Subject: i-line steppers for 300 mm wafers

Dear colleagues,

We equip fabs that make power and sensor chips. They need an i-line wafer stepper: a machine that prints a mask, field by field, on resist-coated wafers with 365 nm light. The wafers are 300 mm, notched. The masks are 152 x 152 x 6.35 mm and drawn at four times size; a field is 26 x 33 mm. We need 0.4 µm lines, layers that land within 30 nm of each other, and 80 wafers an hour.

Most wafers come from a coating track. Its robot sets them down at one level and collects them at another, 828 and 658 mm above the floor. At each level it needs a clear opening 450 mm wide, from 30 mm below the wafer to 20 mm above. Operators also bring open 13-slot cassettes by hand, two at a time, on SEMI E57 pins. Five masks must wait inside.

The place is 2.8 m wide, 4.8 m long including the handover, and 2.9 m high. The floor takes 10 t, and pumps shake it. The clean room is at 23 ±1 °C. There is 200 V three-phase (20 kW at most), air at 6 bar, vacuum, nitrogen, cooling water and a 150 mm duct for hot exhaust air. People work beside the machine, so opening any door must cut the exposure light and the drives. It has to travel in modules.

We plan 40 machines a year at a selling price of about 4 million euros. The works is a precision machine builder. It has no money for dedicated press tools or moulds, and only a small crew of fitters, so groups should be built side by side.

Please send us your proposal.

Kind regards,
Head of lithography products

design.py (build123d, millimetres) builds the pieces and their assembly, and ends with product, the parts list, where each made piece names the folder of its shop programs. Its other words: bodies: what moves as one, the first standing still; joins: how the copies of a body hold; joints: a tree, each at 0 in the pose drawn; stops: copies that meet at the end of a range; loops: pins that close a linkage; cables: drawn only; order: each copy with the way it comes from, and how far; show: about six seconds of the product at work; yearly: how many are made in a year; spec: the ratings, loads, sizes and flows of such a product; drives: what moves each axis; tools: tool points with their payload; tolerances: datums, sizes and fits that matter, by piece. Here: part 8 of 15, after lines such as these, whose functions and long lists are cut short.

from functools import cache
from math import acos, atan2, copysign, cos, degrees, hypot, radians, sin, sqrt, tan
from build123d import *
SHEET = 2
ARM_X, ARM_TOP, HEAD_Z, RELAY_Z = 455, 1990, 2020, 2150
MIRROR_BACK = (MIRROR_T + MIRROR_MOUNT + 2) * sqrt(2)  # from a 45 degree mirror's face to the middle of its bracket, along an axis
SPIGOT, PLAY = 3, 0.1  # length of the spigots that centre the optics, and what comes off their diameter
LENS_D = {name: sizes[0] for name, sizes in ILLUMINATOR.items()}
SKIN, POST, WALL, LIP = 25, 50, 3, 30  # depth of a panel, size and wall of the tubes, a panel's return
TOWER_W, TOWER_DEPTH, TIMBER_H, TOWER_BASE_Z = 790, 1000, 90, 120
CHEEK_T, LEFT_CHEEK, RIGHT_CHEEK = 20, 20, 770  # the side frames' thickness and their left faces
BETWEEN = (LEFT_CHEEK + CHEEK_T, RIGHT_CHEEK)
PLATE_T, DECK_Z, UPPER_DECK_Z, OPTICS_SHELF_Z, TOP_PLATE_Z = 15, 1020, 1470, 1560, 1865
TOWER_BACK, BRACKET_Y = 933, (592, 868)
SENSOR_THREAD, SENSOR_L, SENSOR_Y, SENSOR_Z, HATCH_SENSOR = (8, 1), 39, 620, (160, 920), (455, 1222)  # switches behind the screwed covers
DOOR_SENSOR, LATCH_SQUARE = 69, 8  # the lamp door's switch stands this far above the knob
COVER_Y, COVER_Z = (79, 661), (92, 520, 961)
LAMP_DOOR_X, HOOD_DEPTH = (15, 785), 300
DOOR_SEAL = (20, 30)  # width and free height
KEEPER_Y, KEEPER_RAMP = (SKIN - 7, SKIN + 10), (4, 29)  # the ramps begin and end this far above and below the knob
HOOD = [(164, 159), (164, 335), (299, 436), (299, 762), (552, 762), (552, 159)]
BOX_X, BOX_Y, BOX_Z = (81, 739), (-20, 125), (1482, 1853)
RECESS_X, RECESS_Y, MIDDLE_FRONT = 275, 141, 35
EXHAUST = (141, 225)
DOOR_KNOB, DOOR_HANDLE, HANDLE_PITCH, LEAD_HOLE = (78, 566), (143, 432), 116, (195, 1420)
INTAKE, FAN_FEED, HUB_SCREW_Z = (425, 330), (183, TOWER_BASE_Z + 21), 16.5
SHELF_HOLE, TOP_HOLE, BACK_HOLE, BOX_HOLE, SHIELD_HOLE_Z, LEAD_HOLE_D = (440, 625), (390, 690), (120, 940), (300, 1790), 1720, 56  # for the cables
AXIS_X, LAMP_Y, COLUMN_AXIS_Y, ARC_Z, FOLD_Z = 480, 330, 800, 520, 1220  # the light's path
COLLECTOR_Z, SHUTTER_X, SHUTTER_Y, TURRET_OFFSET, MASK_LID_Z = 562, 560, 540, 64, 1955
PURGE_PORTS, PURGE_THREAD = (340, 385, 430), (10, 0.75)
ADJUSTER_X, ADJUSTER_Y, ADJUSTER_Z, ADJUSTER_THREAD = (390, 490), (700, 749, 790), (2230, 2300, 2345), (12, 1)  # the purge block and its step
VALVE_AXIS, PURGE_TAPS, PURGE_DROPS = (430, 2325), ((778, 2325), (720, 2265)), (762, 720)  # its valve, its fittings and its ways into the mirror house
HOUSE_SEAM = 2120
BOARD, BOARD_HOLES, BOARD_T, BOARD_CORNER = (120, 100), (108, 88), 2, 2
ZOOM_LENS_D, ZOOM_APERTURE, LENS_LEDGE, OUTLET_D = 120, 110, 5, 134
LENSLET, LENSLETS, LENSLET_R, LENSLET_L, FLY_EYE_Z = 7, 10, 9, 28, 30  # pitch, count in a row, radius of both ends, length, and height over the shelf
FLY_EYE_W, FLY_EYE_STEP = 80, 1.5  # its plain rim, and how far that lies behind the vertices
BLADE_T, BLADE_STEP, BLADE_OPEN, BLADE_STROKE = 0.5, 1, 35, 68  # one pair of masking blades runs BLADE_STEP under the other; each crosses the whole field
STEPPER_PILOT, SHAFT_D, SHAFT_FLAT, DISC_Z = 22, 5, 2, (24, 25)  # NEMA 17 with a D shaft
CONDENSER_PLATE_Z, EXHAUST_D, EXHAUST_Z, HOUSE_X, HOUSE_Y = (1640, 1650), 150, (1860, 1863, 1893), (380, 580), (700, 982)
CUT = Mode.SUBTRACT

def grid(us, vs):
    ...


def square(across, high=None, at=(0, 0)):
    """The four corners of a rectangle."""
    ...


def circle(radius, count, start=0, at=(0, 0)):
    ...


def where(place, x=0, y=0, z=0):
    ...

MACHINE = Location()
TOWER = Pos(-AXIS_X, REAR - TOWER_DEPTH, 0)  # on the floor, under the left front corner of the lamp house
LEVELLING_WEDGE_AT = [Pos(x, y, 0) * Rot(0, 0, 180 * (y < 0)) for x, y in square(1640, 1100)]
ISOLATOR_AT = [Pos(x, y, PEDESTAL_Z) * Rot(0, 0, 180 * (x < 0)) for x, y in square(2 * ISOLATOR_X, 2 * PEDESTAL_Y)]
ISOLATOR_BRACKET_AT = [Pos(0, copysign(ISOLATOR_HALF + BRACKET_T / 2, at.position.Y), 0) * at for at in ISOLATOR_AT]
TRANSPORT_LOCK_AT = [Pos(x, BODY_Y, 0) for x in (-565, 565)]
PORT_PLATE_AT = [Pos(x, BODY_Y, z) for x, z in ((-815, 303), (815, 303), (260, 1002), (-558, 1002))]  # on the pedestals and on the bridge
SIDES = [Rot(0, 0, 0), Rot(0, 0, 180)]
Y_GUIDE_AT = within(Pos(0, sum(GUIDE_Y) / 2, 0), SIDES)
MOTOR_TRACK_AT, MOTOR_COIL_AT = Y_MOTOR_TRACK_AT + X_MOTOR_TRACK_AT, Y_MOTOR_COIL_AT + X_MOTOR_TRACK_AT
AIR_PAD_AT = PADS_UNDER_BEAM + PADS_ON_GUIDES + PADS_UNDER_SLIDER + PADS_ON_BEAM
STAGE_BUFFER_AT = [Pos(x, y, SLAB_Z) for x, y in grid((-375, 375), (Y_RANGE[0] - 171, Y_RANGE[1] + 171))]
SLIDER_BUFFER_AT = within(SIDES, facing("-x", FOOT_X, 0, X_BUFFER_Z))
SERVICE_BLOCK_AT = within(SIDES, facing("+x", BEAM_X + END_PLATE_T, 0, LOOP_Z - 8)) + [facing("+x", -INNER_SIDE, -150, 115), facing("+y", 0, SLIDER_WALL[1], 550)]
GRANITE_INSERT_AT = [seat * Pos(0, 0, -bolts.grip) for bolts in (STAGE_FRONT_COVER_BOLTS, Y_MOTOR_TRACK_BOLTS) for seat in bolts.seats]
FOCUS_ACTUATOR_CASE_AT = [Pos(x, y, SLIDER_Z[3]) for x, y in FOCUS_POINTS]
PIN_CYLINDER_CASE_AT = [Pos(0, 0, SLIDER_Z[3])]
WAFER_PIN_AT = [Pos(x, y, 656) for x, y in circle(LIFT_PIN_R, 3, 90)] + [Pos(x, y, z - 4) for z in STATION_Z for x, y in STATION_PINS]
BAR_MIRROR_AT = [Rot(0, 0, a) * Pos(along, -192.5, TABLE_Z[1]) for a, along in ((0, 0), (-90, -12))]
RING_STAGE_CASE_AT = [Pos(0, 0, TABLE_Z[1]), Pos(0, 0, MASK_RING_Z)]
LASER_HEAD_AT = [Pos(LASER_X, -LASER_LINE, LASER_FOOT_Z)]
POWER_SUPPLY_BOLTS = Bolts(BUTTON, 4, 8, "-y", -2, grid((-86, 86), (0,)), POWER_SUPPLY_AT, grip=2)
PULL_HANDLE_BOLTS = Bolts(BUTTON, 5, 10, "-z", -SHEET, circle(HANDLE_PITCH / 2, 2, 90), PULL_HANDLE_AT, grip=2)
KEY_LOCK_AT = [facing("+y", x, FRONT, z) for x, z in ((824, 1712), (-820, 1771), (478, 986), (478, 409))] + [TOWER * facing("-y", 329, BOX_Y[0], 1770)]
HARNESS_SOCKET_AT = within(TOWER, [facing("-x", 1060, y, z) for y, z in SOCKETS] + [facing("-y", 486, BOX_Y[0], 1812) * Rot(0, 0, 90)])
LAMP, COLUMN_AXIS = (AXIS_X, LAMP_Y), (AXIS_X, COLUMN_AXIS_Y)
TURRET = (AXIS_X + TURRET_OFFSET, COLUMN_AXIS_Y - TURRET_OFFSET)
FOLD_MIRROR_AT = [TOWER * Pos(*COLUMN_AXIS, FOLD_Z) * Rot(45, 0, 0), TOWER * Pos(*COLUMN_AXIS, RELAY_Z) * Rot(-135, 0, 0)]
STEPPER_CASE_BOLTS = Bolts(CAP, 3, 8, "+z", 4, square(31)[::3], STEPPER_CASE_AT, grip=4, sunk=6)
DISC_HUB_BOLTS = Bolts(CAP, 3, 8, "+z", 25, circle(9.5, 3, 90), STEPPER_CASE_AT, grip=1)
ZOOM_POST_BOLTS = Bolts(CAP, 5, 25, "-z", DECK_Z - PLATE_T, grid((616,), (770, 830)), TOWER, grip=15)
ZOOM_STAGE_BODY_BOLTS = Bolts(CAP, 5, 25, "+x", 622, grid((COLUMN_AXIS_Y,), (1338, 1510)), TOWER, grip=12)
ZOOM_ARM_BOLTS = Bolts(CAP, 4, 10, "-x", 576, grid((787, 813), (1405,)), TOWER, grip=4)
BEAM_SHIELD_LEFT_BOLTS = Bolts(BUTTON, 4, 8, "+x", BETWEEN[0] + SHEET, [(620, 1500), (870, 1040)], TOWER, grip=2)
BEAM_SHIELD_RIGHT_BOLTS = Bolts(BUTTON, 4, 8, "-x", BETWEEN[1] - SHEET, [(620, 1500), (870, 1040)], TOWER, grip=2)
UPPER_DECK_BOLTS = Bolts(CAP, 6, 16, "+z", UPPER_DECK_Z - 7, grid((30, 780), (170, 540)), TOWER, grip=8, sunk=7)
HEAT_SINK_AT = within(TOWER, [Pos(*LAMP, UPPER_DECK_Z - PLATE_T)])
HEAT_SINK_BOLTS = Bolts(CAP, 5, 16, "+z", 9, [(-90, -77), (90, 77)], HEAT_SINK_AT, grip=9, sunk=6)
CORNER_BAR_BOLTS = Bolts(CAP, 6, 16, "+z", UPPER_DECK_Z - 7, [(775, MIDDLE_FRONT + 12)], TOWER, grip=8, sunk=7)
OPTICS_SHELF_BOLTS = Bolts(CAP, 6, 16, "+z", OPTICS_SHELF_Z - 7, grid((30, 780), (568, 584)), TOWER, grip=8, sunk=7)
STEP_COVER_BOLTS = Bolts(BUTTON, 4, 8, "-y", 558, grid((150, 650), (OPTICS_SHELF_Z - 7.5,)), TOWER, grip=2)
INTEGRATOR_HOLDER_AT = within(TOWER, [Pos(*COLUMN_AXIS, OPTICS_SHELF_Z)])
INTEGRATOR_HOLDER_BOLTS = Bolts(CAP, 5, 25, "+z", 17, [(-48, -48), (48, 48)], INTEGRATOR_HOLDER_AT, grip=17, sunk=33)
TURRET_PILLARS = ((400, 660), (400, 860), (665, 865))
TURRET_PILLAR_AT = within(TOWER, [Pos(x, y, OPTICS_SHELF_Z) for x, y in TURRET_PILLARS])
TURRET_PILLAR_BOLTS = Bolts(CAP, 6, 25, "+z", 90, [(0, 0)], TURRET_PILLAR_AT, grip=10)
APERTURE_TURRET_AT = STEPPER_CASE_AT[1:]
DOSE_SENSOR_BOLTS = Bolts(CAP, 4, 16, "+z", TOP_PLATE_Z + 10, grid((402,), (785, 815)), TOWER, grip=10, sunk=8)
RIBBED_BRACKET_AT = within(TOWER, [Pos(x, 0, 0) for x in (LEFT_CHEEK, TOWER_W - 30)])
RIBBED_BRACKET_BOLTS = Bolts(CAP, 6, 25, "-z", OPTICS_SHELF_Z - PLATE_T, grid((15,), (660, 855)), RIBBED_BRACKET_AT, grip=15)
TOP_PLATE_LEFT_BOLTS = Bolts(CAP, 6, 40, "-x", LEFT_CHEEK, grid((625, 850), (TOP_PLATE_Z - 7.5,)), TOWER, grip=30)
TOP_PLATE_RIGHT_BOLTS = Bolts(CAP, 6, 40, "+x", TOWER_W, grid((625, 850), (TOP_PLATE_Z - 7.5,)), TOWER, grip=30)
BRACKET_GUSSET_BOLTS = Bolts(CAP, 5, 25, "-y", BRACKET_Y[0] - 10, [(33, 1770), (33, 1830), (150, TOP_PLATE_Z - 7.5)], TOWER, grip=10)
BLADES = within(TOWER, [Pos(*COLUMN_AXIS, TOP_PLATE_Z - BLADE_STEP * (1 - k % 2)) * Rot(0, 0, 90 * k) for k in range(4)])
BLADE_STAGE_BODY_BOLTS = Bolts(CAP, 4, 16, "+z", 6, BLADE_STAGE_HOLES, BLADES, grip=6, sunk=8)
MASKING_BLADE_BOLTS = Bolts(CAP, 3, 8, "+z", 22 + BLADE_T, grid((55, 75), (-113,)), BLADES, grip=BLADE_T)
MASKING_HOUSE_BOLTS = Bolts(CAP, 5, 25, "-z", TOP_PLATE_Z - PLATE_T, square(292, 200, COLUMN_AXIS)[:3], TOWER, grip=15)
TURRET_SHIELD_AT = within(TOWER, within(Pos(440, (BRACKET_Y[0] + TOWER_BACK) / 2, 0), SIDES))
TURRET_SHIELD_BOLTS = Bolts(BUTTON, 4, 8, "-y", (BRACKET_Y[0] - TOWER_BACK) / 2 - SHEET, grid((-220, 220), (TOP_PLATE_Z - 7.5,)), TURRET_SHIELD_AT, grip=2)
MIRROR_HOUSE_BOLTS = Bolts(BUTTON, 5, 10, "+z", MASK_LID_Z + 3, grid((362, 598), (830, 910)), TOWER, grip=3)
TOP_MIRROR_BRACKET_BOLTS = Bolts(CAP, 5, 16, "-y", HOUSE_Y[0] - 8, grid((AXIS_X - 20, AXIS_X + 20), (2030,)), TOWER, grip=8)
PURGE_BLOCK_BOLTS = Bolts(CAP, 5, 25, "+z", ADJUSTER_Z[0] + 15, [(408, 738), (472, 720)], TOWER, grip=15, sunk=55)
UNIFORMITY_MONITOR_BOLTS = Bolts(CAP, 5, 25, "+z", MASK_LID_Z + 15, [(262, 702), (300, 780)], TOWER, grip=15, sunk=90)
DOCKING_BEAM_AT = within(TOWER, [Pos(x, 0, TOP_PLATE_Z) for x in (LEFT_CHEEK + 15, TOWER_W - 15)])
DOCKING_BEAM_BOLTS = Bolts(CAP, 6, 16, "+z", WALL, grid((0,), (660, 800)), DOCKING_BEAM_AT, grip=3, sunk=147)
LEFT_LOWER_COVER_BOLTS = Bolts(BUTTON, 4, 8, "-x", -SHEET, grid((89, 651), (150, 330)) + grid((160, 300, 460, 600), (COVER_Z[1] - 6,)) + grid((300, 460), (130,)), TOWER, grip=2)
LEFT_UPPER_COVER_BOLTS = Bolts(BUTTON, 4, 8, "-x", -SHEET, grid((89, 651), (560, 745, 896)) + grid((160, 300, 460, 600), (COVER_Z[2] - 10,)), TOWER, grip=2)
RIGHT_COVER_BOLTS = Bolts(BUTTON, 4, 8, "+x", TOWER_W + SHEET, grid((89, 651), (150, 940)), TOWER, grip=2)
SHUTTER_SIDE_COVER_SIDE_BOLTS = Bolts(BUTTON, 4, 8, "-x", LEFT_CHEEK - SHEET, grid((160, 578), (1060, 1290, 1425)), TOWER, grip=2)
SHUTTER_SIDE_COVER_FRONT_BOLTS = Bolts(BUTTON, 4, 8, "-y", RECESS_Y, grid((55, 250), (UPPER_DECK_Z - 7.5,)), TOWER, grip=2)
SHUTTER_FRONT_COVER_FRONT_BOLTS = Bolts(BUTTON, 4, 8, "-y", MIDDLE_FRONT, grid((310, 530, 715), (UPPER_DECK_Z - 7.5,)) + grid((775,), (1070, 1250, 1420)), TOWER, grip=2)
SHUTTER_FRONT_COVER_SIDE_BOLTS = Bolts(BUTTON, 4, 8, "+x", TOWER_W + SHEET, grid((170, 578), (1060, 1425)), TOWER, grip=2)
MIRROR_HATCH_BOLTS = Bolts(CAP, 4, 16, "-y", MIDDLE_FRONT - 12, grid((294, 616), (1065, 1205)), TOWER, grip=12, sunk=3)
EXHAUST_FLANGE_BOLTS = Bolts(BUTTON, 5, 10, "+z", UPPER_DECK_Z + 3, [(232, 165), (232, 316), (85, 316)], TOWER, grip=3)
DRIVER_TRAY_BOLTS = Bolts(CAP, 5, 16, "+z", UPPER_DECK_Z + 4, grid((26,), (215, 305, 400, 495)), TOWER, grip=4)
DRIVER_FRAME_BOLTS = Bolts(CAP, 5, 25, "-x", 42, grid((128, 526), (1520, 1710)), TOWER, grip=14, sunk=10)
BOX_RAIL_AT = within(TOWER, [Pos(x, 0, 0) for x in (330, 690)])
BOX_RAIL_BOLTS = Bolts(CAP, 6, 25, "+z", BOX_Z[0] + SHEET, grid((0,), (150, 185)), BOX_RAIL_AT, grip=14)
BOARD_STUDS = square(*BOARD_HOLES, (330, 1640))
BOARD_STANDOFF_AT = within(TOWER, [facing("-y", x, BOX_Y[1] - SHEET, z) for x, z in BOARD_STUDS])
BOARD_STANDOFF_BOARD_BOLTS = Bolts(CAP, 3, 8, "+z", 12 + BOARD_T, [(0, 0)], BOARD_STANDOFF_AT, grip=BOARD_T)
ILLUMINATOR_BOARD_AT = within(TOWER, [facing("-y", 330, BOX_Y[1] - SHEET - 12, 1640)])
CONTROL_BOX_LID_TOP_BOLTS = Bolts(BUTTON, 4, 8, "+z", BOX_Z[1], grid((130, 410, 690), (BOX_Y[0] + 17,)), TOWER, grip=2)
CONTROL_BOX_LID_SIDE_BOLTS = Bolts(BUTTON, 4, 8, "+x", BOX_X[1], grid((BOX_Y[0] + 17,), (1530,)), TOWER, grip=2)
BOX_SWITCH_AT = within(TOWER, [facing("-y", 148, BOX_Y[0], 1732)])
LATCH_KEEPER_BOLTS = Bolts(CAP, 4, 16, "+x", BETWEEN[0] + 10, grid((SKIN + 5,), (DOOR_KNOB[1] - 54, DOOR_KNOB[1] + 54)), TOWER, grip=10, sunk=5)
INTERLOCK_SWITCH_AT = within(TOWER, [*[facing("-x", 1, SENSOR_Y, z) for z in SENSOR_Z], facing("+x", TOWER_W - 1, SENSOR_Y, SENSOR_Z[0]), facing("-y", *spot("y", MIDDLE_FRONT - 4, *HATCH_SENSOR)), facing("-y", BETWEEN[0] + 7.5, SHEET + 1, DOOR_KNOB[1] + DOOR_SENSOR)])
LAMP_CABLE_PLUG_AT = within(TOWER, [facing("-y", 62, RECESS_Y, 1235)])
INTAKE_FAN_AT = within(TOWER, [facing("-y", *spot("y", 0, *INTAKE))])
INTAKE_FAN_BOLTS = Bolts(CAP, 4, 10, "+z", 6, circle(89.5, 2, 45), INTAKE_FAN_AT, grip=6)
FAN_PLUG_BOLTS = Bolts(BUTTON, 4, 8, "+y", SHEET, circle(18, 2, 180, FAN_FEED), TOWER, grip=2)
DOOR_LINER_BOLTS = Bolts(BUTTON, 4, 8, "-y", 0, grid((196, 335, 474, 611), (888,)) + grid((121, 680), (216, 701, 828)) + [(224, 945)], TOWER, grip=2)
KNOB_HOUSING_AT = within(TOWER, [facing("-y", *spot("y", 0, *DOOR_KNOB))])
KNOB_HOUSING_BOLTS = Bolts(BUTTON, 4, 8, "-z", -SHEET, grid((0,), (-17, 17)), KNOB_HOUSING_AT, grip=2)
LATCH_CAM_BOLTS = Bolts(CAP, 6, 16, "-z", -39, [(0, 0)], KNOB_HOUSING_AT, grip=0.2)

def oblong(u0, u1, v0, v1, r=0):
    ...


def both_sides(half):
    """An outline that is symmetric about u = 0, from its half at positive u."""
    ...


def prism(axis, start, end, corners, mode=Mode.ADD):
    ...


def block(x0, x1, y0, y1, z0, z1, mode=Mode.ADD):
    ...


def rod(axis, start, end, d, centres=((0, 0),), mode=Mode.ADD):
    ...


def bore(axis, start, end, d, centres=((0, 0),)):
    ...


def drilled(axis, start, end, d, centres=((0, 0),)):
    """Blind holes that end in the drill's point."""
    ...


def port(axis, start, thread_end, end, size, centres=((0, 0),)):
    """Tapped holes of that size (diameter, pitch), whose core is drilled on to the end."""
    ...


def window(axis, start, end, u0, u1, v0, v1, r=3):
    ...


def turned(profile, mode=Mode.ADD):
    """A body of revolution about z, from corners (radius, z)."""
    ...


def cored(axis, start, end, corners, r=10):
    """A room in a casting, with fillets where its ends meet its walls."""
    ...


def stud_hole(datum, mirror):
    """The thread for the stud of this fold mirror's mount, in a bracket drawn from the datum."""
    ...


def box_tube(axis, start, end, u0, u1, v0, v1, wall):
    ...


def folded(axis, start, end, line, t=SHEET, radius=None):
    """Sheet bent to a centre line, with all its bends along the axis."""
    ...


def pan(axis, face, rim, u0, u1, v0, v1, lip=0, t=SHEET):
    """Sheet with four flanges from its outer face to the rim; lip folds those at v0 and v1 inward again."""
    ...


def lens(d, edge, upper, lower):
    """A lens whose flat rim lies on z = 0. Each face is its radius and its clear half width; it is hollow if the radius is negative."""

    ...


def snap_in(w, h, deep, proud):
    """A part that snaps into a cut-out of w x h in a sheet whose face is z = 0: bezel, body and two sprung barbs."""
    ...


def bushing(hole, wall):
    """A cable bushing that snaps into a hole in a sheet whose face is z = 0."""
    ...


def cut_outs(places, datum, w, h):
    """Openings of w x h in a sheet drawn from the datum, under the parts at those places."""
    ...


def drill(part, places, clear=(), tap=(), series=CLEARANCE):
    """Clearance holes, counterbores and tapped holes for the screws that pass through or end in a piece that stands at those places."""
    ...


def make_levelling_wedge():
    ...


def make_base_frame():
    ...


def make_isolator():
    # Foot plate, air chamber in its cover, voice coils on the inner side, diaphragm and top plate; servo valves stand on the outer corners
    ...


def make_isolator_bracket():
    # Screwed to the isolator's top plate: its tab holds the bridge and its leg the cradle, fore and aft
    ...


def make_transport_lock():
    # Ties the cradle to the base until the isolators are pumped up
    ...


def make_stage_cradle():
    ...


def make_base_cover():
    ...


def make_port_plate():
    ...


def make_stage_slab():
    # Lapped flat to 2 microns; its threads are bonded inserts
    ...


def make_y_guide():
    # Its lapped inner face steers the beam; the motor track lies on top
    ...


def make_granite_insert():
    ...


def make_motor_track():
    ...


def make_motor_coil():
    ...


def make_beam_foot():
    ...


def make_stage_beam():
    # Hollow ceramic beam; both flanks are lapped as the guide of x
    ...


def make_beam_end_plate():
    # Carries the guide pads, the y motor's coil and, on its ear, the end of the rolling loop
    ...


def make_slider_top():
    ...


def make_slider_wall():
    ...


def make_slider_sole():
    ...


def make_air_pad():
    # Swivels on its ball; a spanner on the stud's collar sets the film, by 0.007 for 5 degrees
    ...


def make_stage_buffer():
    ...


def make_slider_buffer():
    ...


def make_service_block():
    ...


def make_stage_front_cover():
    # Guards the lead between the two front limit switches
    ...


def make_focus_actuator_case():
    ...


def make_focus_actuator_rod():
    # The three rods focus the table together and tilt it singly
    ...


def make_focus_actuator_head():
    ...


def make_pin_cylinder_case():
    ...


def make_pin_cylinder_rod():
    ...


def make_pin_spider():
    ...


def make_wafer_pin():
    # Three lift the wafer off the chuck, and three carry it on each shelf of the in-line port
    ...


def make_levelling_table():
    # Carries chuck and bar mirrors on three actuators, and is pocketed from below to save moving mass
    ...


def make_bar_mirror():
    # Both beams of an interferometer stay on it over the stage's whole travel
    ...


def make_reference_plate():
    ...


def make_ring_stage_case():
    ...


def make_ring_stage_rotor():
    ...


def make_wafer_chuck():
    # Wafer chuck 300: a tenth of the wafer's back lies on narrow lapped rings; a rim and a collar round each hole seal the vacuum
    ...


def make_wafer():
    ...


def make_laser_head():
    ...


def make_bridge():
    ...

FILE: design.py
@cache
def make_zoom_post():
    with BuildPart() as part:
        prism("x", 610, 622, oblong(755, 845, DECK_Z, OPTICS_SHELF_Z - PLATE_T - 1, 2))
        drill(part, TOWER, clear=[ZOOM_STAGE_BODY_BOLTS], tap=[ZOOM_POST_BOLTS])
    return part.part


@cache
def make_zoom_stage_body():
    with BuildPart() as part:
        block(590, 610, 780, 820, 1330, 1530)
        block(590, 598, 789.95, 810.05, 1345, 1475, CUT)
        block(593.95, 598, 785.95, 814.05, 1345, 1475, CUT)
        drill(part, TOWER, tap=[ZOOM_STAGE_BODY_BOLTS])
    return part.part


@cache
def make_zoom_stage_carriage():
    with BuildPart() as part:
        block(589, 598, 790, 810, 1385, 1435)
        block(594, 598, 786, 814, 1385, 1435)
        block(580, 589, 780, 820, 1385, 1435)
        drill(part, TOWER, tap=[ZOOM_ARM_BOLTS])
    return part.part


@cache
def make_zoom_arm():
    with BuildPart() as part:
        folded("y", 730, 870, [(578, 1385), (578, 1448), (410, 1448)], 4)
        bore("z", 1440, 1455, ZOOM_APERTURE, [COLUMN_AXIS])
        drill(part, TOWER, clear=[ZOOM_ARM_BOLTS])
    return part.part


@cache
def make_illuminator_lens():
    # Collimator and zoom lens
    with BuildPart() as part:
        lens(ZOOM_LENS_D, 6, (166, 54), (212, 54))
    return part.part


@cache
def make_beam_shield():
    with BuildPart() as part:
        left, right = BETWEEN[0] + 1, BETWEEN[1] - 1
        folded("z", DECK_Z, OPTICS_SHELF_Z - PLATE_T, [(left, 596), (left, TOWER_BACK - 1), (right, TOWER_BACK - 1), (right, 596)])
        drill(part, TOWER, clear=[BEAM_SHIELD_LEFT_BOLTS, BEAM_SHIELD_RIGHT_BOLTS])
    return part.part


@cache
def make_upper_deck():
    with BuildPart() as part:
        front, step, recess = MIDDLE_FRONT + SHEET, RECESS_X + SHEET, RECESS_Y + SHEET
        prism("z", UPPER_DECK_Z - PLATE_T, UPPER_DECK_Z, [(LEFT_CHEEK, recess, 3), (step - 20, recess), (step - 10, recess + 12, 8), (step, recess + 12, 5.5), (step, front, 3), (TOWER_W, front, 3), (TOWER_W, 559), (LEFT_CHEEK, 559)])
        bore("z", UPPER_DECK_Z - PLATE_T, UPPER_DECK_Z, 130, [EXHAUST])
        drill(part, TOWER, clear=[UPPER_DECK_BOLTS, HEAT_SINK_BOLTS, CORNER_BAR_BOLTS], tap=[SHUTTER_SIDE_COVER_FRONT_BOLTS, SHUTTER_FRONT_COVER_FRONT_BOLTS, EXHAUST_FLANGE_BOLTS, DRIVER_TRAY_BOLTS, BOX_RAIL_BOLTS])
    return part.part


@cache
def make_heat_sink():
    # Takes the infrared that passes the cold mirror
    with BuildPart() as part:
        block(-110, 110, -100, 100, -12, 0)
        with Locations(*[(0, 14 * k - 98, -36) for k in range(15)]):
            Box(220, 4, 48)
        drill(part, HEAT_SINK_AT, tap=[HEAT_SINK_BOLTS])
    return part.part


@cache
def make_corner_bar():
    with BuildPart() as part:
        block(765, 785, MIDDLE_FRONT + SHEET, MIDDLE_FRONT + 22, DECK_Z, UPPER_DECK_Z - PLATE_T)
        drill(part, TOWER, tap=[CORNER_BAR_BOLTS, SHUTTER_FRONT_COVER_FRONT_BOLTS])
    return part.part


@cache
def make_optics_shelf():
    with BuildPart() as part:
        prism("z", OPTICS_SHELF_Z - PLATE_T, OPTICS_SHELF_Z, oblong(LEFT_CHEEK, TOWER_W, 560, 965, 3))
        bore("z", OPTICS_SHELF_Z - PLATE_T, OPTICS_SHELF_Z, 90, [COLUMN_AXIS])
        bore("z", OPTICS_SHELF_Z - PLATE_T, OPTICS_SHELF_Z, 24, [SHELF_HOLE])
        bore("z", OPTICS_SHELF_Z - PLATE_T, OPTICS_SHELF_Z, 6, TURRET_PILLARS)
        drill(part, TOWER, clear=[OPTICS_SHELF_BOLTS, RIBBED_BRACKET_BOLTS], tap=[STEP_COVER_BOLTS, INTEGRATOR_HOLDER_BOLTS])
    return part.part


@cache
def make_step_cover():
    with BuildPart() as part:
        prism("y", 558, 560, oblong(BETWEEN[0], BETWEEN[1], UPPER_DECK_Z, OPTICS_SHELF_Z, 2))
        drill(part, TOWER, clear=[STEP_COVER_BOLTS])
    return part.part


@cache
def make_integrator_holder():
    with BuildPart() as part:
        half, clear, ledge = FLY_EYE_W / 2 + PLAY, LENSLET * LENSLETS / 2 + 2.5, FLY_EYE_Z + FLY_EYE_STEP
        prism("z", 0, 50, oblong(-58, 58, -58, 58, 8))
        window("z", 0, ledge, -clear, clear, -clear, clear, 7)
        window("z", ledge, 50, -half, half, -half, half, 6.5)
        drill(part, INTEGRATOR_HOLDER_AT, clear=[INTEGRATOR_HOLDER_BOLTS])
    return part.part

@cache
def make_fly_eye():
    # The far end of each rod lens images its near end on the blades
    near, far, half, side = FLY_EYE_Z, FLY_EYE_Z + LENSLET_L, FLY_EYE_W / 2, (LENSLET - PLAY) / 2
    with BuildPart() as lenslet:
        with Locations((0, 0, near + LENSLET_R), (0, 0, far - LENSLET_R)):
            Sphere(LENSLET_R, rotation=(90, 0, 0))
        block(-side, side, -side, side, near - 1, far + 1, Mode.INTERSECT)
    with BuildPart() as part:
        prism("z", near + FLY_EYE_STEP, far - FLY_EYE_STEP, oblong(-half, half, -half, half, 6.5))
        with GridLocations(LENSLET, LENSLET, LENSLETS, LENSLETS):
            add(lenslet.part)
    return part.part


@cache
def make_turret_pillar():
    with BuildPart() as part:
        prism("z", 0, CONDENSER_PLATE_Z[0] - OPTICS_SHELF_Z, circle(13 / sqrt(3), 6))
        rod("z", -12, 0, 6)
        drill(part, TURRET_PILLAR_AT, tap=[TURRET_PILLAR_BOLTS])
    return part.part


@cache
def make_condenser_plate():
    with BuildPart() as part:
        prism("z", *CONDENSER_PLATE_Z, oblong(385, 680, 645, 880, 10))
        bore("z", *CONDENSER_PLATE_Z, 84, [COLUMN_AXIS])
        bore("z", *CONDENSER_PLATE_Z, 22.5, [TURRET])
        drill(part, TOWER, clear=[STEPPER_CASE_BOLTS, TURRET_PILLAR_BOLTS])
    return part.part


@cache
def make_aperture_turret():
    # Four stops set the coherence
    with BuildPart() as part:
        rod("z", *DISC_Z, 260)
        for centre, d in zip(square(2 * TURRET_OFFSET), (68, 56, 45, 34)):
            bore("z", *DISC_Z, d, [centre])
        drill(part, APERTURE_TURRET_AT, clear=[DISC_HUB_BOLTS])
    return part.part


@cache
def make_dose_sensor():
    # Its finger takes the light beside the field, just under the blades
    with BuildPart() as part:
        block(388, 416, 775, 825, TOP_PLATE_Z, TOP_PLATE_Z + 18)
        block(416, AXIS_X - 30, 795, 805, TOP_PLATE_Z + 14, TOP_PLATE_Z + 18)
        drill(part, TOWER, clear=[DOSE_SENSOR_BOLTS])
    return part.part


@cache
def make_ribbed_bracket():
    with BuildPart() as part:
        prism("x", 0, 30, [(BRACKET_Y[0], OPTICS_SHELF_Z), (960, OPTICS_SHELF_Z), (960, 1568), (BRACKET_Y[1], 1630, 10), (BRACKET_Y[1], TOP_PLATE_Z), (BRACKET_Y[0], TOP_PLATE_Z)])
        y = sum(BRACKET_Y) / 2
        for z in (1642, 1782):
            for s in (-1, 1):
                prism("x", 0, 30, [(y + s * 18, z, 4.5), (y + s * 112, z - 50, 4.5), (y + s * 112, z + 50, 4.5)], CUT)
                prism("x", 0, 30, [(y, z + s * 9, 4.5), (y - 94, z + s * 59, 4.5), (y + 94, z + s * 59, 4.5)], CUT)
        drill(part, RIBBED_BRACKET_AT, clear=[TOP_PLATE_LEFT_BOLTS, TOP_PLATE_RIGHT_BOLTS], tap=[RIBBED_BRACKET_BOLTS, BRACKET_GUSSET_BOLTS, DOCKING_BEAM_BOLTS])
    return part.part


@cache
def make_top_plate():
    with BuildPart() as part:
        prism("z", TOP_PLATE_Z - PLATE_T, TOP_PLATE_Z, oblong(LEFT_CHEEK + 30, TOWER_W - 30, BRACKET_Y[0], TOWER_BACK, 2))
        bore("z", TOP_PLATE_Z - PLATE_T, TOP_PLATE_Z, LENS_D["Second condenser"] - 2 * LENS_LEDGE, [COLUMN_AXIS])
        bore("z", TOP_PLATE_Z - 10, TOP_PLATE_Z, LENS_D["Second condenser"] + 2 * PLAY, [COLUMN_AXIS])
        for s in (-1, 1):  # seats of the lower blade stages
            window("z", TOP_PLATE_Z - BLADE_STEP, TOP_PLATE_Z, AXIS_X - s * 73, AXIS_X + s * 110, COLUMN_AXIS_Y - s * 125.5, COLUMN_AXIS_Y - s * 94.5, 9)
        bore("z", TOP_PLATE_Z - PLATE_T, TOP_PLATE_Z, 24, [TOP_HOLE])
        drill(part, TOWER, clear=[MASKING_HOUSE_BOLTS], tap=[TOP_PLATE_LEFT_BOLTS, TOP_PLATE_RIGHT_BOLTS, BRACKET_GUSSET_BOLTS, BLADE_STAGE_BODY_BOLTS, TURRET_SHIELD_BOLTS, DOSE_SENSOR_BOLTS])
    return part.part


@cache
def make_bracket_gusset():
    with BuildPart() as part:
        prism("y", BRACKET_Y[0] - 10, BRACKET_Y[0], [(LEFT_CHEEK, 1700, 2), (45, 1700, 2), (45, 1745, 10), (125, 1845, 10), (175, 1845, 2), (175, TOP_PLATE_Z, 2), (LEFT_CHEEK, TOP_PLATE_Z, 2)])
        drill(part, TOWER, clear=[BRACKET_GUSSET_BOLTS])
    return part.part


@cache
def make_blade_stage_body():
    with BuildPart() as part:
        block(5 - BLADE_STROKE, 100, -125, -95, 0, 14)
        block(45 - BLADE_STROKE, 85, -117.05, -102.95, 8, 14, CUT)
        block(45 - BLADE_STROKE, 85, -120.05, -99.95, 8, 11.05, CUT)
        drill(part, BLADES, clear=[BLADE_STAGE_BODY_BOLTS])
    return part.part


@cache
def make_blade_stage_carriage():
    with BuildPart() as part:
        block(45, 85, -117, -103, 8, 14.5)
        block(45, 85, -120, -100, 8, 11)
        block(45, 85, -125, -105, 14.5, 22)
        drill(part, BLADES, tap=[MASKING_BLADE_BOLTS])
    return part.part


@cache
def make_masking_blade():
    # Its inner edge is imaged on the reticle at twice the size
    with BuildPart() as part:
        back = BLADE_OPEN + BLADE_STROKE + 1
        prism("z", 22, 22 + BLADE_T, [(BLADE_OPEN, -45), (45, -70), (45, -124, 2), (85, -124, 2), (85, -70), (back, -45, 2), (back, 45, 2), (BLADE_OPEN, 45)])
        drill(part, BLADES, clear=[MASKING_BLADE_BOLTS])
    return part.part


@cache
def make_turret_shield():
    with BuildPart() as part:
        face = (BRACKET_Y[0] - TOWER_BACK) / 2 - 1
        folded("z", OPTICS_SHELF_Z, TOP_PLATE_Z, [(-262, -0.5), (-262, face), (262, face), (262, -0.5)])
        bore("y", face - 1, face + 1, LEAD_HOLE_D, [(0, SHIELD_HOLE_Z)])
        for s in (-1, 1):
            block(s * 250, s * 270, face - 2, 0, TOP_PLATE_Z - PLATE_T - 1, TOP_PLATE_Z, CUT)
        drill(part, TURRET_SHIELD_AT, clear=[TURRET_SHIELD_BOLTS])
    return part.part


@cache
def masking_house_casting():
    (x, y), under = COLUMN_AXIS, MASK_LID_Z - 10
    with BuildPart() as part:
        prism("z", TOP_PLATE_Z, MASK_LID_Z, oblong(x - 154, x + 154, 2 * y - TOWER_BACK, TOWER_BACK, 12))
        prism("z", under, MASK_LID_Z, [(230, 675, 10), (x, 675), (x, 845), (x - 154, 845), (230, 805, 10)])
        cored("z", TOP_PLATE_Z - 20, under, oblong(x - 138, x + 138, y - 127, y + 127, 12), 6)
        bore("z", under, MASK_LID_Z, LENS_D["First relay lens"] - 2 * LENS_LEDGE, [COLUMN_AXIS])
    return part.part


def make_masking_house():
    # Shuts the blades in, and carries the first relay lens, the mirror house and the monitor
    with BuildPart() as part:
        add(masking_house_casting())
        bore("z", MASK_LID_Z - 4, MASK_LID_Z, LENS_D["First relay lens"] + 2 * PLAY, [COLUMN_AXIS])
        drill(part, TOWER, tap=[MASKING_HOUSE_BOLTS, MIRROR_HOUSE_BOLTS, UNIFORMITY_MONITOR_BOLTS])
    return part.part


@cache
def make_mirror_house():
    with BuildPart() as part:
        foot = MASK_LID_Z + 1.5
        folded("y", *HOUSE_Y, [(350, foot), (381.5, foot), (381.5, 2228.5), (510, 2228.5), (578.5, 2150), (578.5, HOUSE_SEAM)], 3)
        bore("z", 2227, ADJUSTER_Z[0], 12, grid(VALVE_AXIS[:1], PURGE_DROPS))
        drill(part, TOWER, clear=[MIRROR_HOUSE_BOLTS], tap=[PURGE_BLOCK_BOLTS])
    return part.part


@cache
def make_mirror_house_side():
    with BuildPart() as part:
        foot = MASK_LID_Z + 1.5
        folded("y", *HOUSE_Y, [(578.5, HOUSE_SEAM), (578.5, foot), (610, foot)], 3)
        drill(part, TOWER, clear=[MIRROR_HOUSE_BOLTS])
    return part.part


@cache
def make_mirror_house_gable():
    with BuildPart() as part:
        left, right = HOUSE_X
        prism("y", HOUSE_Y[0] - TOP_MIRROR_BRACKET_BOLTS.grip, HOUSE_Y[0], [(left, MASK_LID_Z), (right, MASK_LID_Z), (right, 2151), (470, 2277, 3), (400, 2277, 3), (left, ADJUSTER_Z[0])])
        drill(part, TOWER, clear=[TOP_MIRROR_BRACKET_BOLTS])
    return part.part


@cache
def make_mirror_house_outlet():
    # Faces the relay tube across a gap that passes no vibration
    with BuildPart() as part:
        (left, right), back = HOUSE_X, HOUSE_Y[1]
        prism("y", back, back + WALL, [(left, MASK_LID_Z), (right, MASK_LID_Z), (right, 2151), (511, ADJUSTER_Z[0]), (left, ADJUSTER_Z[0])])
        bore("y", back, back + WALL, OUTLET_D, [(AXIS_X, RELAY_Z)])
    return part.part


@cache
def make_top_mirror_bracket():
    with BuildPart() as part:
        rise = RELAY_Z - COLUMN_AXIS_Y + MIRROR_BACK
        folded("x", AXIS_X - 35, AXIS_X + 35, [(702, 2010), (702, 702 + rise), (812, 812 + rise)], 4)
        stud_hole(TOWER, FOLD_MIRROR_AT[1])
        drill(part, TOWER, tap=[TOP_MIRROR_BRACKET_BOLTS])
    return part.part


@cache
def make_purge_block():
    with BuildPart() as part:
        (left, right), (front, step, back), (low, shoulder, top) = ADJUSTER_X, ADJUSTER_Y, ADJUSTER_Z
        prism("z", low, top, oblong(left, right, front, back, 3))
        block(left, right, front, step, shoulder, top, CUT)
        bore("y", step, step + 8, ADJUSTER_THREAD[0], [VALVE_AXIS])
        drilled("y", step, back - 8, ADJUSTER_THREAD[0] - ADJUSTER_THREAD[1], [VALVE_AXIS])
        port("x", left, left + 8, VALVE_AXIS[0], PURGE_THREAD, PURGE_TAPS)
        for y, (_, z) in zip(PURGE_DROPS, PURGE_TAPS):
            drilled("z", low, z, 8, [(VALVE_AXIS[0], y)])
        drill(part, TOWER, clear=[PURGE_BLOCK_BOLTS])
    return part.part


@cache
def make_metering_valve():
    # Cartridge with a micrometer thimble; the gas enters its nose and leaves at its waist
    with BuildPart() as part:
        stem = ADJUSTER_THREAD[0] / 2
        turned([(0, -22), (stem - 0.6, -22), (stem - 0.6, -18), (4, -18), (4, -7), (stem, -7), (stem, 0), (10, 0), (10, 40), (14, 46), (14, 130), (9, 130), (9, 138), (12, 138), (12, 160, 2), (0, 160)])
        prism("z", 0, 10, circle(15, 6))
        bore("z", -22, -11, 4)
        bore("y", -4, 4, 3, [(0, -13)])
    return part.part


@cache
def make_uniformity_monitor():
    # Round camera with a focus ring between two plates; three thumb screws aim it
    with BuildPart() as part:
        axis, foot = (297, 740), MASK_LID_Z + 15
        prism("z", MASK_LID_Z, foot, oblong(250, 345, 690, 790, 8))
        rod("z", foot, 2052, 68, [axis])
        rod("z", 2020, 2036, 76, [axis])
        block(272, 330, 690, 725, foot, 2020)
        prism("z", 2052, 2060, oblong(250, 345, 690, 790, 8))
        prism("z", 2060, 2070, circle(20, 6, at=axis))
        rod("z", 2070, 2085, 16, [axis])
        for at in ((330, 705), (265, 772), (330, 772)):
            rod("z", foot, 2072, 8, [at])
            rod("z", 2072, 2082, 18, [at])
        drill(part, TOWER, clear=[UNIFORMITY_MONITOR_BOLTS])
    return part.part


@cache
def make_docking_beam():
    with BuildPart() as part:
        box_tube("y", 495, BRACKET_Y[1], -15, 35, 0, 150, WALL)
        drill(part, DOCKING_BEAM_AT, clear=[DOCKING_BEAM_BOLTS])
    return part.part


@cache
def make_left_lower_cover():
    with BuildPart() as part:
        prism("x", -SHEET, 0, oblong(*COVER_Y, COVER_Z[0], COVER_Z[1] - 0.5, 2))
        drill(part, TOWER, clear=[LEFT_LOWER_COVER_BOLTS])
    return part.part


@cache
def make_left_upper_cover():
    with BuildPart() as part:
        prism("x", -SHEET, 0, oblong(*COVER_Y, COVER_Z[1] + 0.5, COVER_Z[2], 2))
        drill(part, TOWER, clear=[LEFT_UPPER_COVER_BOLTS])
    return part.part


@cache
def make_right_cover():
    with BuildPart() as part:
        prism("x", TOWER_W, TOWER_W + SHEET, oblong(*COVER_Y, 130, COVER_Z[2], 2))
        drill(part, TOWER, clear=[RIGHT_COVER_BOLTS])
    return part.part


@cache
def make_shutter_side_cover():
    with BuildPart() as part:
        folded("z", DECK_Z + 1, UPPER_DECK_Z, [(LEFT_CHEEK - 1, 595), (LEFT_CHEEK - 1, RECESS_Y + 1), (RECESS_X, RECESS_Y + 1)])
        bore("y", RECESS_Y, RECESS_Y + SHEET, LEAD_HOLE_D, [LEAD_HOLE])  # the lamp's cables
        cut_outs(LAMP_CABLE_PLUG_AT, TOWER, 30, 30)
        drill(part, TOWER, clear=[SHUTTER_SIDE_COVER_SIDE_BOLTS, SHUTTER_SIDE_COVER_FRONT_BOLTS])
    return part.part


@cache
def make_shutter_front_cover():
    with BuildPart() as part:
        folded("z", DECK_Z + 1, UPPER_DECK_Z, [(RECESS_X + 1, RECESS_Y + SHEET), (RECESS_X + 1, MIDDLE_FRONT + 1), (TOWER_W + 1, MIDDLE_FRONT + 1), (TOWER_W + 1, 595)])
        window("y", MIDDLE_FRONT, MIDDLE_FRONT + SHEET, 315, 600, 1065, 1205, 8)
        bore("y", MIDDLE_FRONT, MIDDLE_FRONT + SHEET, SENSOR_THREAD[0], [HATCH_SENSOR])
        drill(part, TOWER, clear=[SHUTTER_FRONT_COVER_FRONT_BOLTS, SHUTTER_FRONT_COVER_SIDE_BOLTS], tap=[MIRROR_HATCH_BOLTS])
    return part.part


@cache
def make_mirror_hatch():
    with BuildPart() as part:
        prism("y", MIDDLE_FRONT - 15, MIDDLE_FRONT, oblong(280, 630, 1033, 1237, 3))
        bore("y", MIDDLE_FRONT - 4.5, MIDDLE_FRONT, 22, [HATCH_SENSOR])  # for the switch's nose
        drill(part, TOWER, clear=[MIRROR_HATCH_BOLTS])
    return part.part


@cache
def make_exhaust_flange():
    with BuildPart() as part:
        prism("z", UPPER_DECK_Z, UPPER_DECK_Z + 3, oblong(66, 245, 146, 330, 3))
        bore("z", UPPER_DECK_Z, UPPER_DECK_Z + 3, 130, [EXHAUST])
        drill(part, TOWER, clear=[EXHAUST_FLANGE_BOLTS])
    return part.part


@cache
def make_exhaust_riser():
    with BuildPart() as part:
        box_tube("z", UPPER_DECK_Z + 3, EXHAUST_Z[0], -EXHAUST_D / 2, EXHAUST_D / 2, -EXHAUST_D / 2, EXHAUST_D / 2, WALL)
    return part.part


@cache
def make_exhaust_lid():
    with BuildPart() as part:
        prism("z", *EXHAUST_Z[:2], oblong(-80, 80, -80, 80, 3))
        bore("z", *EXHAUST_Z[:2], 140)
    return part.part


@cache
def make_exhaust_collar():
    # Takes a 150 duct to the fab's heat exhaust
    with BuildPart() as part:
        turned(oblong(EXHAUST_D / 2 - WALL, EXHAUST_D / 2, *EXHAUST_Z[1:]))
    return part.part


@cache
def make_exhaust_cap():
    with BuildPart() as part:
        r, rim = EXHAUST_D / 2, EXHAUST_Z[2]
        turned([(r, rim - 23), (r + 8, rim - 23), (r + 8, rim + 3, 4), (0, rim + 3), (0, rim), (r, rim)])
    return part.part


@cache
def make_driver_tray():
    with BuildPart() as part:
        folded("y", 103, 555, [(LEFT_CHEEK - 2, UPPER_DECK_Z + 2), (58, UPPER_DECK_Z + 2), (58, 1744), (LEFT_CHEEK - 2, 1744)], 4)
        bore("x", 56, 60, 10, grid((225, 285, 345), (1585, 1615, 1645)))
        bore("z", 1740, 1750, PURGE_THREAD[0], grid((36,), PURGE_PORTS))
        drill(part, TOWER, clear=[DRIVER_TRAY_BOLTS], tap=[DRIVER_FRAME_BOLTS])
    return part.part


@cache
def make_driver_frame():
    with BuildPart() as part:
        prism("x", 32, 56, oblong(106, 552, 1490, 1735, 3))
        window("x", 32, 56, 165, 485, 1550, 1688, 6)
        window("x", 32, 40, 150, 500, 1480, 1750, 0)
        for y in (128, 526):
            window("x", 32, 56, y - 10, y + 10, 1570, 1680, 6)
        bore("x", 32, 56, 6, grid((190, 280, 370, 460), (1512, 1714)))
        drill(part, TOWER, clear=[DRIVER_FRAME_BOLTS])
    return part.part


@cache
def make_purge_fitting():
    with BuildPart() as part:
        rod("z", -5, 0, 10)
        prism("z", 0, 10, circle(9.8, 6))
        rod("z", 10, 30, 14)
        bore("z", -5, 30, 6)
    return part.part


@cache
def make_box_rail():
    with BuildPart() as part:
        block(-20, 20, 42, 200, UPPER_DECK_Z, BOX_Z[0] + SHEET)
        drill(part, BOX_RAIL_AT, clear=[BOX_RAIL_BOLTS])
    return part.part


@cache
def make_control_box_shell():
    with BuildPart() as part:
        pan("y", BOX_Y[1], BOX_Y[0] + 5, BOX_X[0] + SHEET, BOX_X[1] - SHEET, BOX_Z[0] + SHEET, BOX_Z[1] - SHEET)
        bore("y", BOX_Y[1] - SHEET, BOX_Y[1], LEAD_HOLE_D, [BOX_HOLE])
        drill(part, TOWER, tap=[POWER_SUPPLY_BOLTS, CONTROL_BOX_LID_TOP_BOLTS, CONTROL_BOX_LID_SIDE_BOLTS])
        bore("y", BOX_Y[1] - SHEET, BOX_Y[1], 3, BOARD_STUDS)
    return part.part


@cache
def make_cable_channel():
    with BuildPart() as part:
        folded("z", 0, 165, [(-24, -19), (-1, -19), (-1, 19), (-24, 19)])
    return part.part


@cache
def make_board_standoff():
    with BuildPart() as part:
        prism("z", 0, 12, circle(3.2, 6))
        rod("z", -6, 0, 3)
        drill(part, BOARD_STANDOFF_AT, tap=[BOARD_STANDOFF_BOARD_BOLTS])
    return part.part


@cache
def make_illuminator_board():
    # Dose integrator, shutter driver and the lamp's interlock chain
    with BuildPart() as part:
        prism("z", 0, BOARD_T, oblong(-BOARD[0] / 2, BOARD[0] / 2, -BOARD[1] / 2, BOARD[1] / 2, BOARD_CORNER))
        drill(part, ILLUMINATOR_BOARD_AT, clear=[BOARD_STANDOFF_BOARD_BOLTS])
    return part.part


@cache
def make_control_box_lid():
    with BuildPart() as part:
        pan("y", BOX_Y[0], BOX_Y[0] + 26, *BOX_X, *BOX_Z)
        cut_outs(HARNESS_SOCKET_AT[10:], TOWER, 30, 64)
        cut_outs(KEY_LOCK_AT[4:], TOWER, 16, 16)
        cut_outs(BOX_SWITCH_AT, TOWER, 22, 44)
        bore("y", BOX_Y[0], BOX_Y[0] + SHEET, 10, grid((668, 718), (1588, 1798)))
        window("y", BOX_Y[0], BOX_Y[0] + SHEET, 460, 552, 1530, 1542)
        drill(part, TOWER, clear=[CONTROL_BOX_LID_TOP_BOLTS, CONTROL_BOX_LID_SIDE_BOLTS])
    return part.part


@cache
def make_box_switch():
    with BuildPart() as part:
        snap_in(22, 44, 35, 3)
        prism("x", -8, 8, [(-17, 3), (17, 3), (17, 10)])
    return part.part


@cache
def make_latch_keeper():
    # The cam climbs either ramp, and so draws the door onto its seal
    with BuildPart() as part:
        (front, crest), (land, valley) = KEEPER_Y, KEEPER_RAMP
        half = [(land, crest), (valley, SKIN - 1, 4), (valley + 12, SKIN - 1, 4), (valley + 16, crest), (DOOR_SENSOR + 9, crest), (DOOR_SENSOR + 9, front)]
        prism("x", BETWEEN[0], BETWEEN[0] + 15, [(y, DOOR_KNOB[1] + z, *r) for z, y, *r in both_sides(half)])
        bore("y", front, crest, SENSOR_THREAD[0], [where(TOWER.inverse() * INTERLOCK_SWITCH_AT[4])[::2]])
        drill(part, TOWER, clear=[LATCH_KEEPER_BOLTS])
    return part.part


@cache
def make_interlock_switch():
    # Senses the steel of the lamp door or of a cover across 1, and opens the lamp's interlock loop without it; it is set with locking varnish
    with BuildPart() as part:
        rod("z", -SENSOR_L, 0, SENSOR_THREAD[0])
        prism("z", -SENSOR_L - 5, -SENSOR_L, circle(10 / sqrt(3), 6))
    return part.part


@cache
def make_lamp_cable_plug():
    with BuildPart() as part:
        snap_in(30, 30, 2 * SHEET + 6, 3)
        turned([(0, 3), (18, 3), (18, 25), (15, 25), (15, 45, 3), (0, 45)])
    return part.part


@cache
def make_lead_grommet():
    with BuildPart() as part:
        bushing(LEAD_HOLE_D, 3)
    return part.part


@cache
def make_lamp_door():
    with BuildPart() as part:
        pan("y", 0, SKIN, *LAMP_DOOR_X, TOWER_BASE_Z + 4, DECK_Z)
        bore("y", 0, SHEET, 160, [INTAKE])  # cooling air
        bore("y", 0, SHEET, 13, [DOOR_KNOB, FAN_FEED])
        drill(part, TOWER, clear=[PULL_HANDLE_BOLTS, FAN_PLUG_BOLTS, DOOR_LINER_BOLTS, KNOB_HOUSING_BOLTS], tap=[INTAKE_FAN_BOLTS])
    return part.part


@cache
def make_lamp_door_seal():
    # Keeps ultraviolet light in; the side frames and the deck squeeze it by about a quarter
    with BuildPart() as part:
        wide, free = DOOR_SEAL
        left, right, low, top = LAMP_DOOR_X[0] + 2 * SHEET, LAMP_DOOR_X[1] - 2 * SHEET, TOWER_BASE_Z + 10, DECK_Z - 2 * SHEET
        prism("y", SHEET, SHEET + free, [(left, low), (left + wide, low), (left + wide, top - wide), (right - wide, top - wide), (right - wide, low), (right, low), (right, top), (left, top)])
        block(left, right, 3 * SHEET, SHEET + free, low - 4, low + wide)
        block(BETWEEN[0] + 1, BETWEEN[1] - 1, SKIN + 1, SHEET + free, TOWER_BASE_Z - 0.3, low)  # its lip wipes the base
    return part.part


@cache
def make_intake_fan():
    with BuildPart() as part:
        turned([(80, 0), (95, 0), (95, 6), (84, 6), (84, 51), (80, 51)])
        rod("z", 2, 48, 70)
        with Locations(*[Rot(0, 0, 72 * k) * Pos(57, 0, 25) * Rot(35, 0, 0) for k in range(5)]):
            Box(49, 40, 2)
        drill(part, INTAKE_FAN_AT, clear=[INTAKE_FAN_BOLTS])
    return part.part


@cache
def make_fan_plug():
    with BuildPart() as part:
        prism("y", -80, 0, oblong(150, 216, TOWER_BASE_Z + 6, TOWER_BASE_Z + 36, 6))
        drill(part, TOWER, tap=[FAN_PLUG_BOLTS])
    return part.part


@cache
def make_hood_wrapper():
    # Light trap over the air intake; it is open below
    with BuildPart() as part:
        (x0, z0), (_, z1), (x1, z2), (_, z3), (x2, _), _ = HOOD
        folded("y", SHEET - HOOD_DEPTH, 0, [(x0 + 1, z0), (x0 + 1, z1 - 0.5), (x1 + 1, z2 - 0.5), (x1 + 1, z3 - 1), (x2 - SHEET, z3 - 1)])
        block(x2 - 2 * SHEET, x2, -HOOD_DEPTH, 2 * SHEET - HOOD_DEPTH, z3 - SHEET, z3, CUT)
        for y in (-40, -60, -80):
            window("z", z3 - SHEET, z3, x1 + 40, x2 - 40, y - 5, y + 5)
    return part.part


@cache
def make_hood_front():
    with BuildPart() as part:
        (x2, z3), (_, z0) = HOOD[-2:]
        prism("y", -HOOD_DEPTH, SHEET - HOOD_DEPTH, [*[(*corner, 3) for corner in HOOD[:-2]], (x2 - 20, z3), (x2 - 20, z0)])
        folded("z", z0, z3, [(x2 - 20, 1 - HOOD_DEPTH), (x2 - 1, 1 - HOOD_DEPTH), (x2 - 1, 0)])
    return part.part


@cache
def make_hood_edge_guard():
    # Cut from the thickest rubber sheet
    with BuildPart() as part:
        (x0, z0), x2 = HOOD[0], HOOD[-1][0]
        prism("z", z0 - 10, z0 + 10, [(x0, -95), (x0 - 10, -95), (x0 - 10, -HOOD_DEPTH - 10, 10), (x2 + 10, -HOOD_DEPTH - 10, 10), (x2 + 10, -95), (x2, -95), (x2, -HOOD_DEPTH), (x0, -HOOD_DEPTH)])
    return part.part


@cache
def make_hood_top_guard():
    with BuildPart() as part:
        (x1, z3), x2 = HOOD[3], HOOD[-1][0]
        prism("z", z3, z3 + 2, [(x1 + 6, -140), (430, -85, 250), (x2, -135), (x2, -178), (430, -132, 220), (x1 + 6, -183)])
        folded("y", -183, -140, [(x1 - 1, z3 - 45), (x1 - 1, z3 + 1), (x1 + 6, z3 + 1)])
    return part.part


@cache
def make_door_liner():
    # Heat shield
    with BuildPart() as part:
        prism("y", SHEET, SHEET + 4, oblong(108, 700, 190, 965, 5))
        bore("y", SHEET, SHEET + 4, 200, [INTAKE])
        bore("y", SHEET, SHEET + 4, 14, circle(HANDLE_PITCH / 2, 2, 90, DOOR_HANDLE))
        drill(part, TOWER, tap=[DOOR_LINER_BOLTS])
    return part.part


@cache
def make_knob_housing():
    with BuildPart() as part:
        turned([(6.05, 0), (25, 0), (25, 22), (6.05, 22)])
        drill(part, KNOB_HOUSING_AT, tap=[KNOB_HOUSING_BOLTS])
    return part.part


@cache
def make_knob_spindle():
    with BuildPart() as part:
        turned([(0, -35), (6, -35), (6, 22), (19, 22), (19, 45, 4), (0, 45)])
        prism("z", -39 + LATCH_CAM_BOLTS.grip, -35, circle(LATCH_SQUARE / sqrt(2), 4, 45))
        drill(part, KNOB_HOUSING_AT, tap=[LATCH_CAM_BOLTS])
    return part.part


@cache
def make_latch_cam():
    # The spindle's square turns it; the screw only keeps it on
    with BuildPart() as part:
        prism("z", -39, -35, oblong(-34, 10, -10, 10, 5))
        prism("z", -39, -35, circle((LATCH_SQUARE + PLAY) / sqrt(2), 4, 45), CUT)
    return part.part


if __name__ == "__main__":
    assembly = Compound(children=[
        *[at * make_levelling_wedge() for at in LEVELLING_WEDGE_AT],  # Levelling wedge
        MACHINE * make_base_frame(),  # Base frame-1
        *[at * make_isolator() for at in ISOLATOR_AT],  # Isolator
        *[at * make_isolator_bracket() for at in ISOLATOR_BRACKET_AT],  # Isolator bracket
        *[at * make_transport_lock() for at in TRANSPORT_LOCK_AT],  # Transport lock
        MACHINE * make_stage_cradle(),  # Stage cradle-1
        MACHINE * make_base_cover(),  # Base cover-1
        *[at * make_port_plate() for at in PORT_PLATE_AT],  # Port plate
        MACHINE * make_stage_slab(),  # Stage slab-1
        *[at * make_y_guide() for at in Y_GUIDE_AT],  # Y guide

        *[at * make_granite_insert() for at in GRANITE_INSERT_AT],  # Granite insert
        *[at * make_motor_track() for at in MOTOR_TRACK_AT],  # Motor track
        *[at * make_motor_coil() for at in MOTOR_COIL_AT],  # Motor coil
        *[at * make_beam_foot() for at in SIDES],  # Beam foot
        MACHINE * make_stage_beam(),  # Stage beam-1
        *[at * make_beam_end_plate() for at in SIDES],  # Beam end plate
        MACHINE * make_slider_top(),  # Slider top-1
        *[at * make_slider_wall() for at in SIDES],  # Slider wall
        MACHINE * make_slider_sole(),  # Slider sole-1
        *[at * make_air_pad() for at in AIR_PAD_AT],  # Air pad
        *[at * make_stage_buffer() for at in STAGE_BUFFER_AT],  # Stage buffer
        *[at * make_slider_buffer() for at in SLIDER_BUFFER_AT],  # Slider buffer
        *[at * make_service_block() for at in SERVICE_BLOCK_AT],  # Service block
        MACHINE * make_stage_front_cover(),  # Stage front cover-1
        *[at * make_focus_actuator_case() for at in FOCUS_ACTUATOR_CASE_AT],  # Focus actuator case
        *[at * make_focus_actuator_rod() for at in FOCUS_ACTUATOR_CASE_AT],  # Focus actuator rod
        *[at * make_focus_actuator_head() for at in FOCUS_ACTUATOR_CASE_AT],  # Focus actuator head
        *[at * make_pin_cylinder_case() for at in PIN_CYLINDER_CASE_AT],  # Pin cylinder case
        *[at * make_pin_cylinder_rod() for at in PIN_CYLINDER_CASE_AT],  # Pin cylinder rod
        MACHINE * make_pin_spider(),  # Pin spider-1
        *[at * make_wafer_pin() for at in WAFER_PIN_AT],  # Wafer pin
        MACHINE * make_levelling_table(),  # Levelling table-1
        *[at * make_bar_mirror() for at in BAR_MIRROR_AT],  # Bar mirror
        MACHINE * make_reference_plate(),  # Reference plate-1
        *[at * make_ring_stage_case() for at in RING_STAGE_CASE_AT],  # Ring stage case
        *[at * make_ring_stage_rotor() for at in RING_STAGE_CASE_AT],  # Ring stage rotor
        MACHINE * make_wafer_chuck(),  # Wafer chuck-1
        MACHINE * make_wafer(),  # Wafer-1
        *[at * make_laser_head() for at in LASER_HEAD_AT],  # Laser head
        MACHINE * make_bridge(),  # Bridge-1
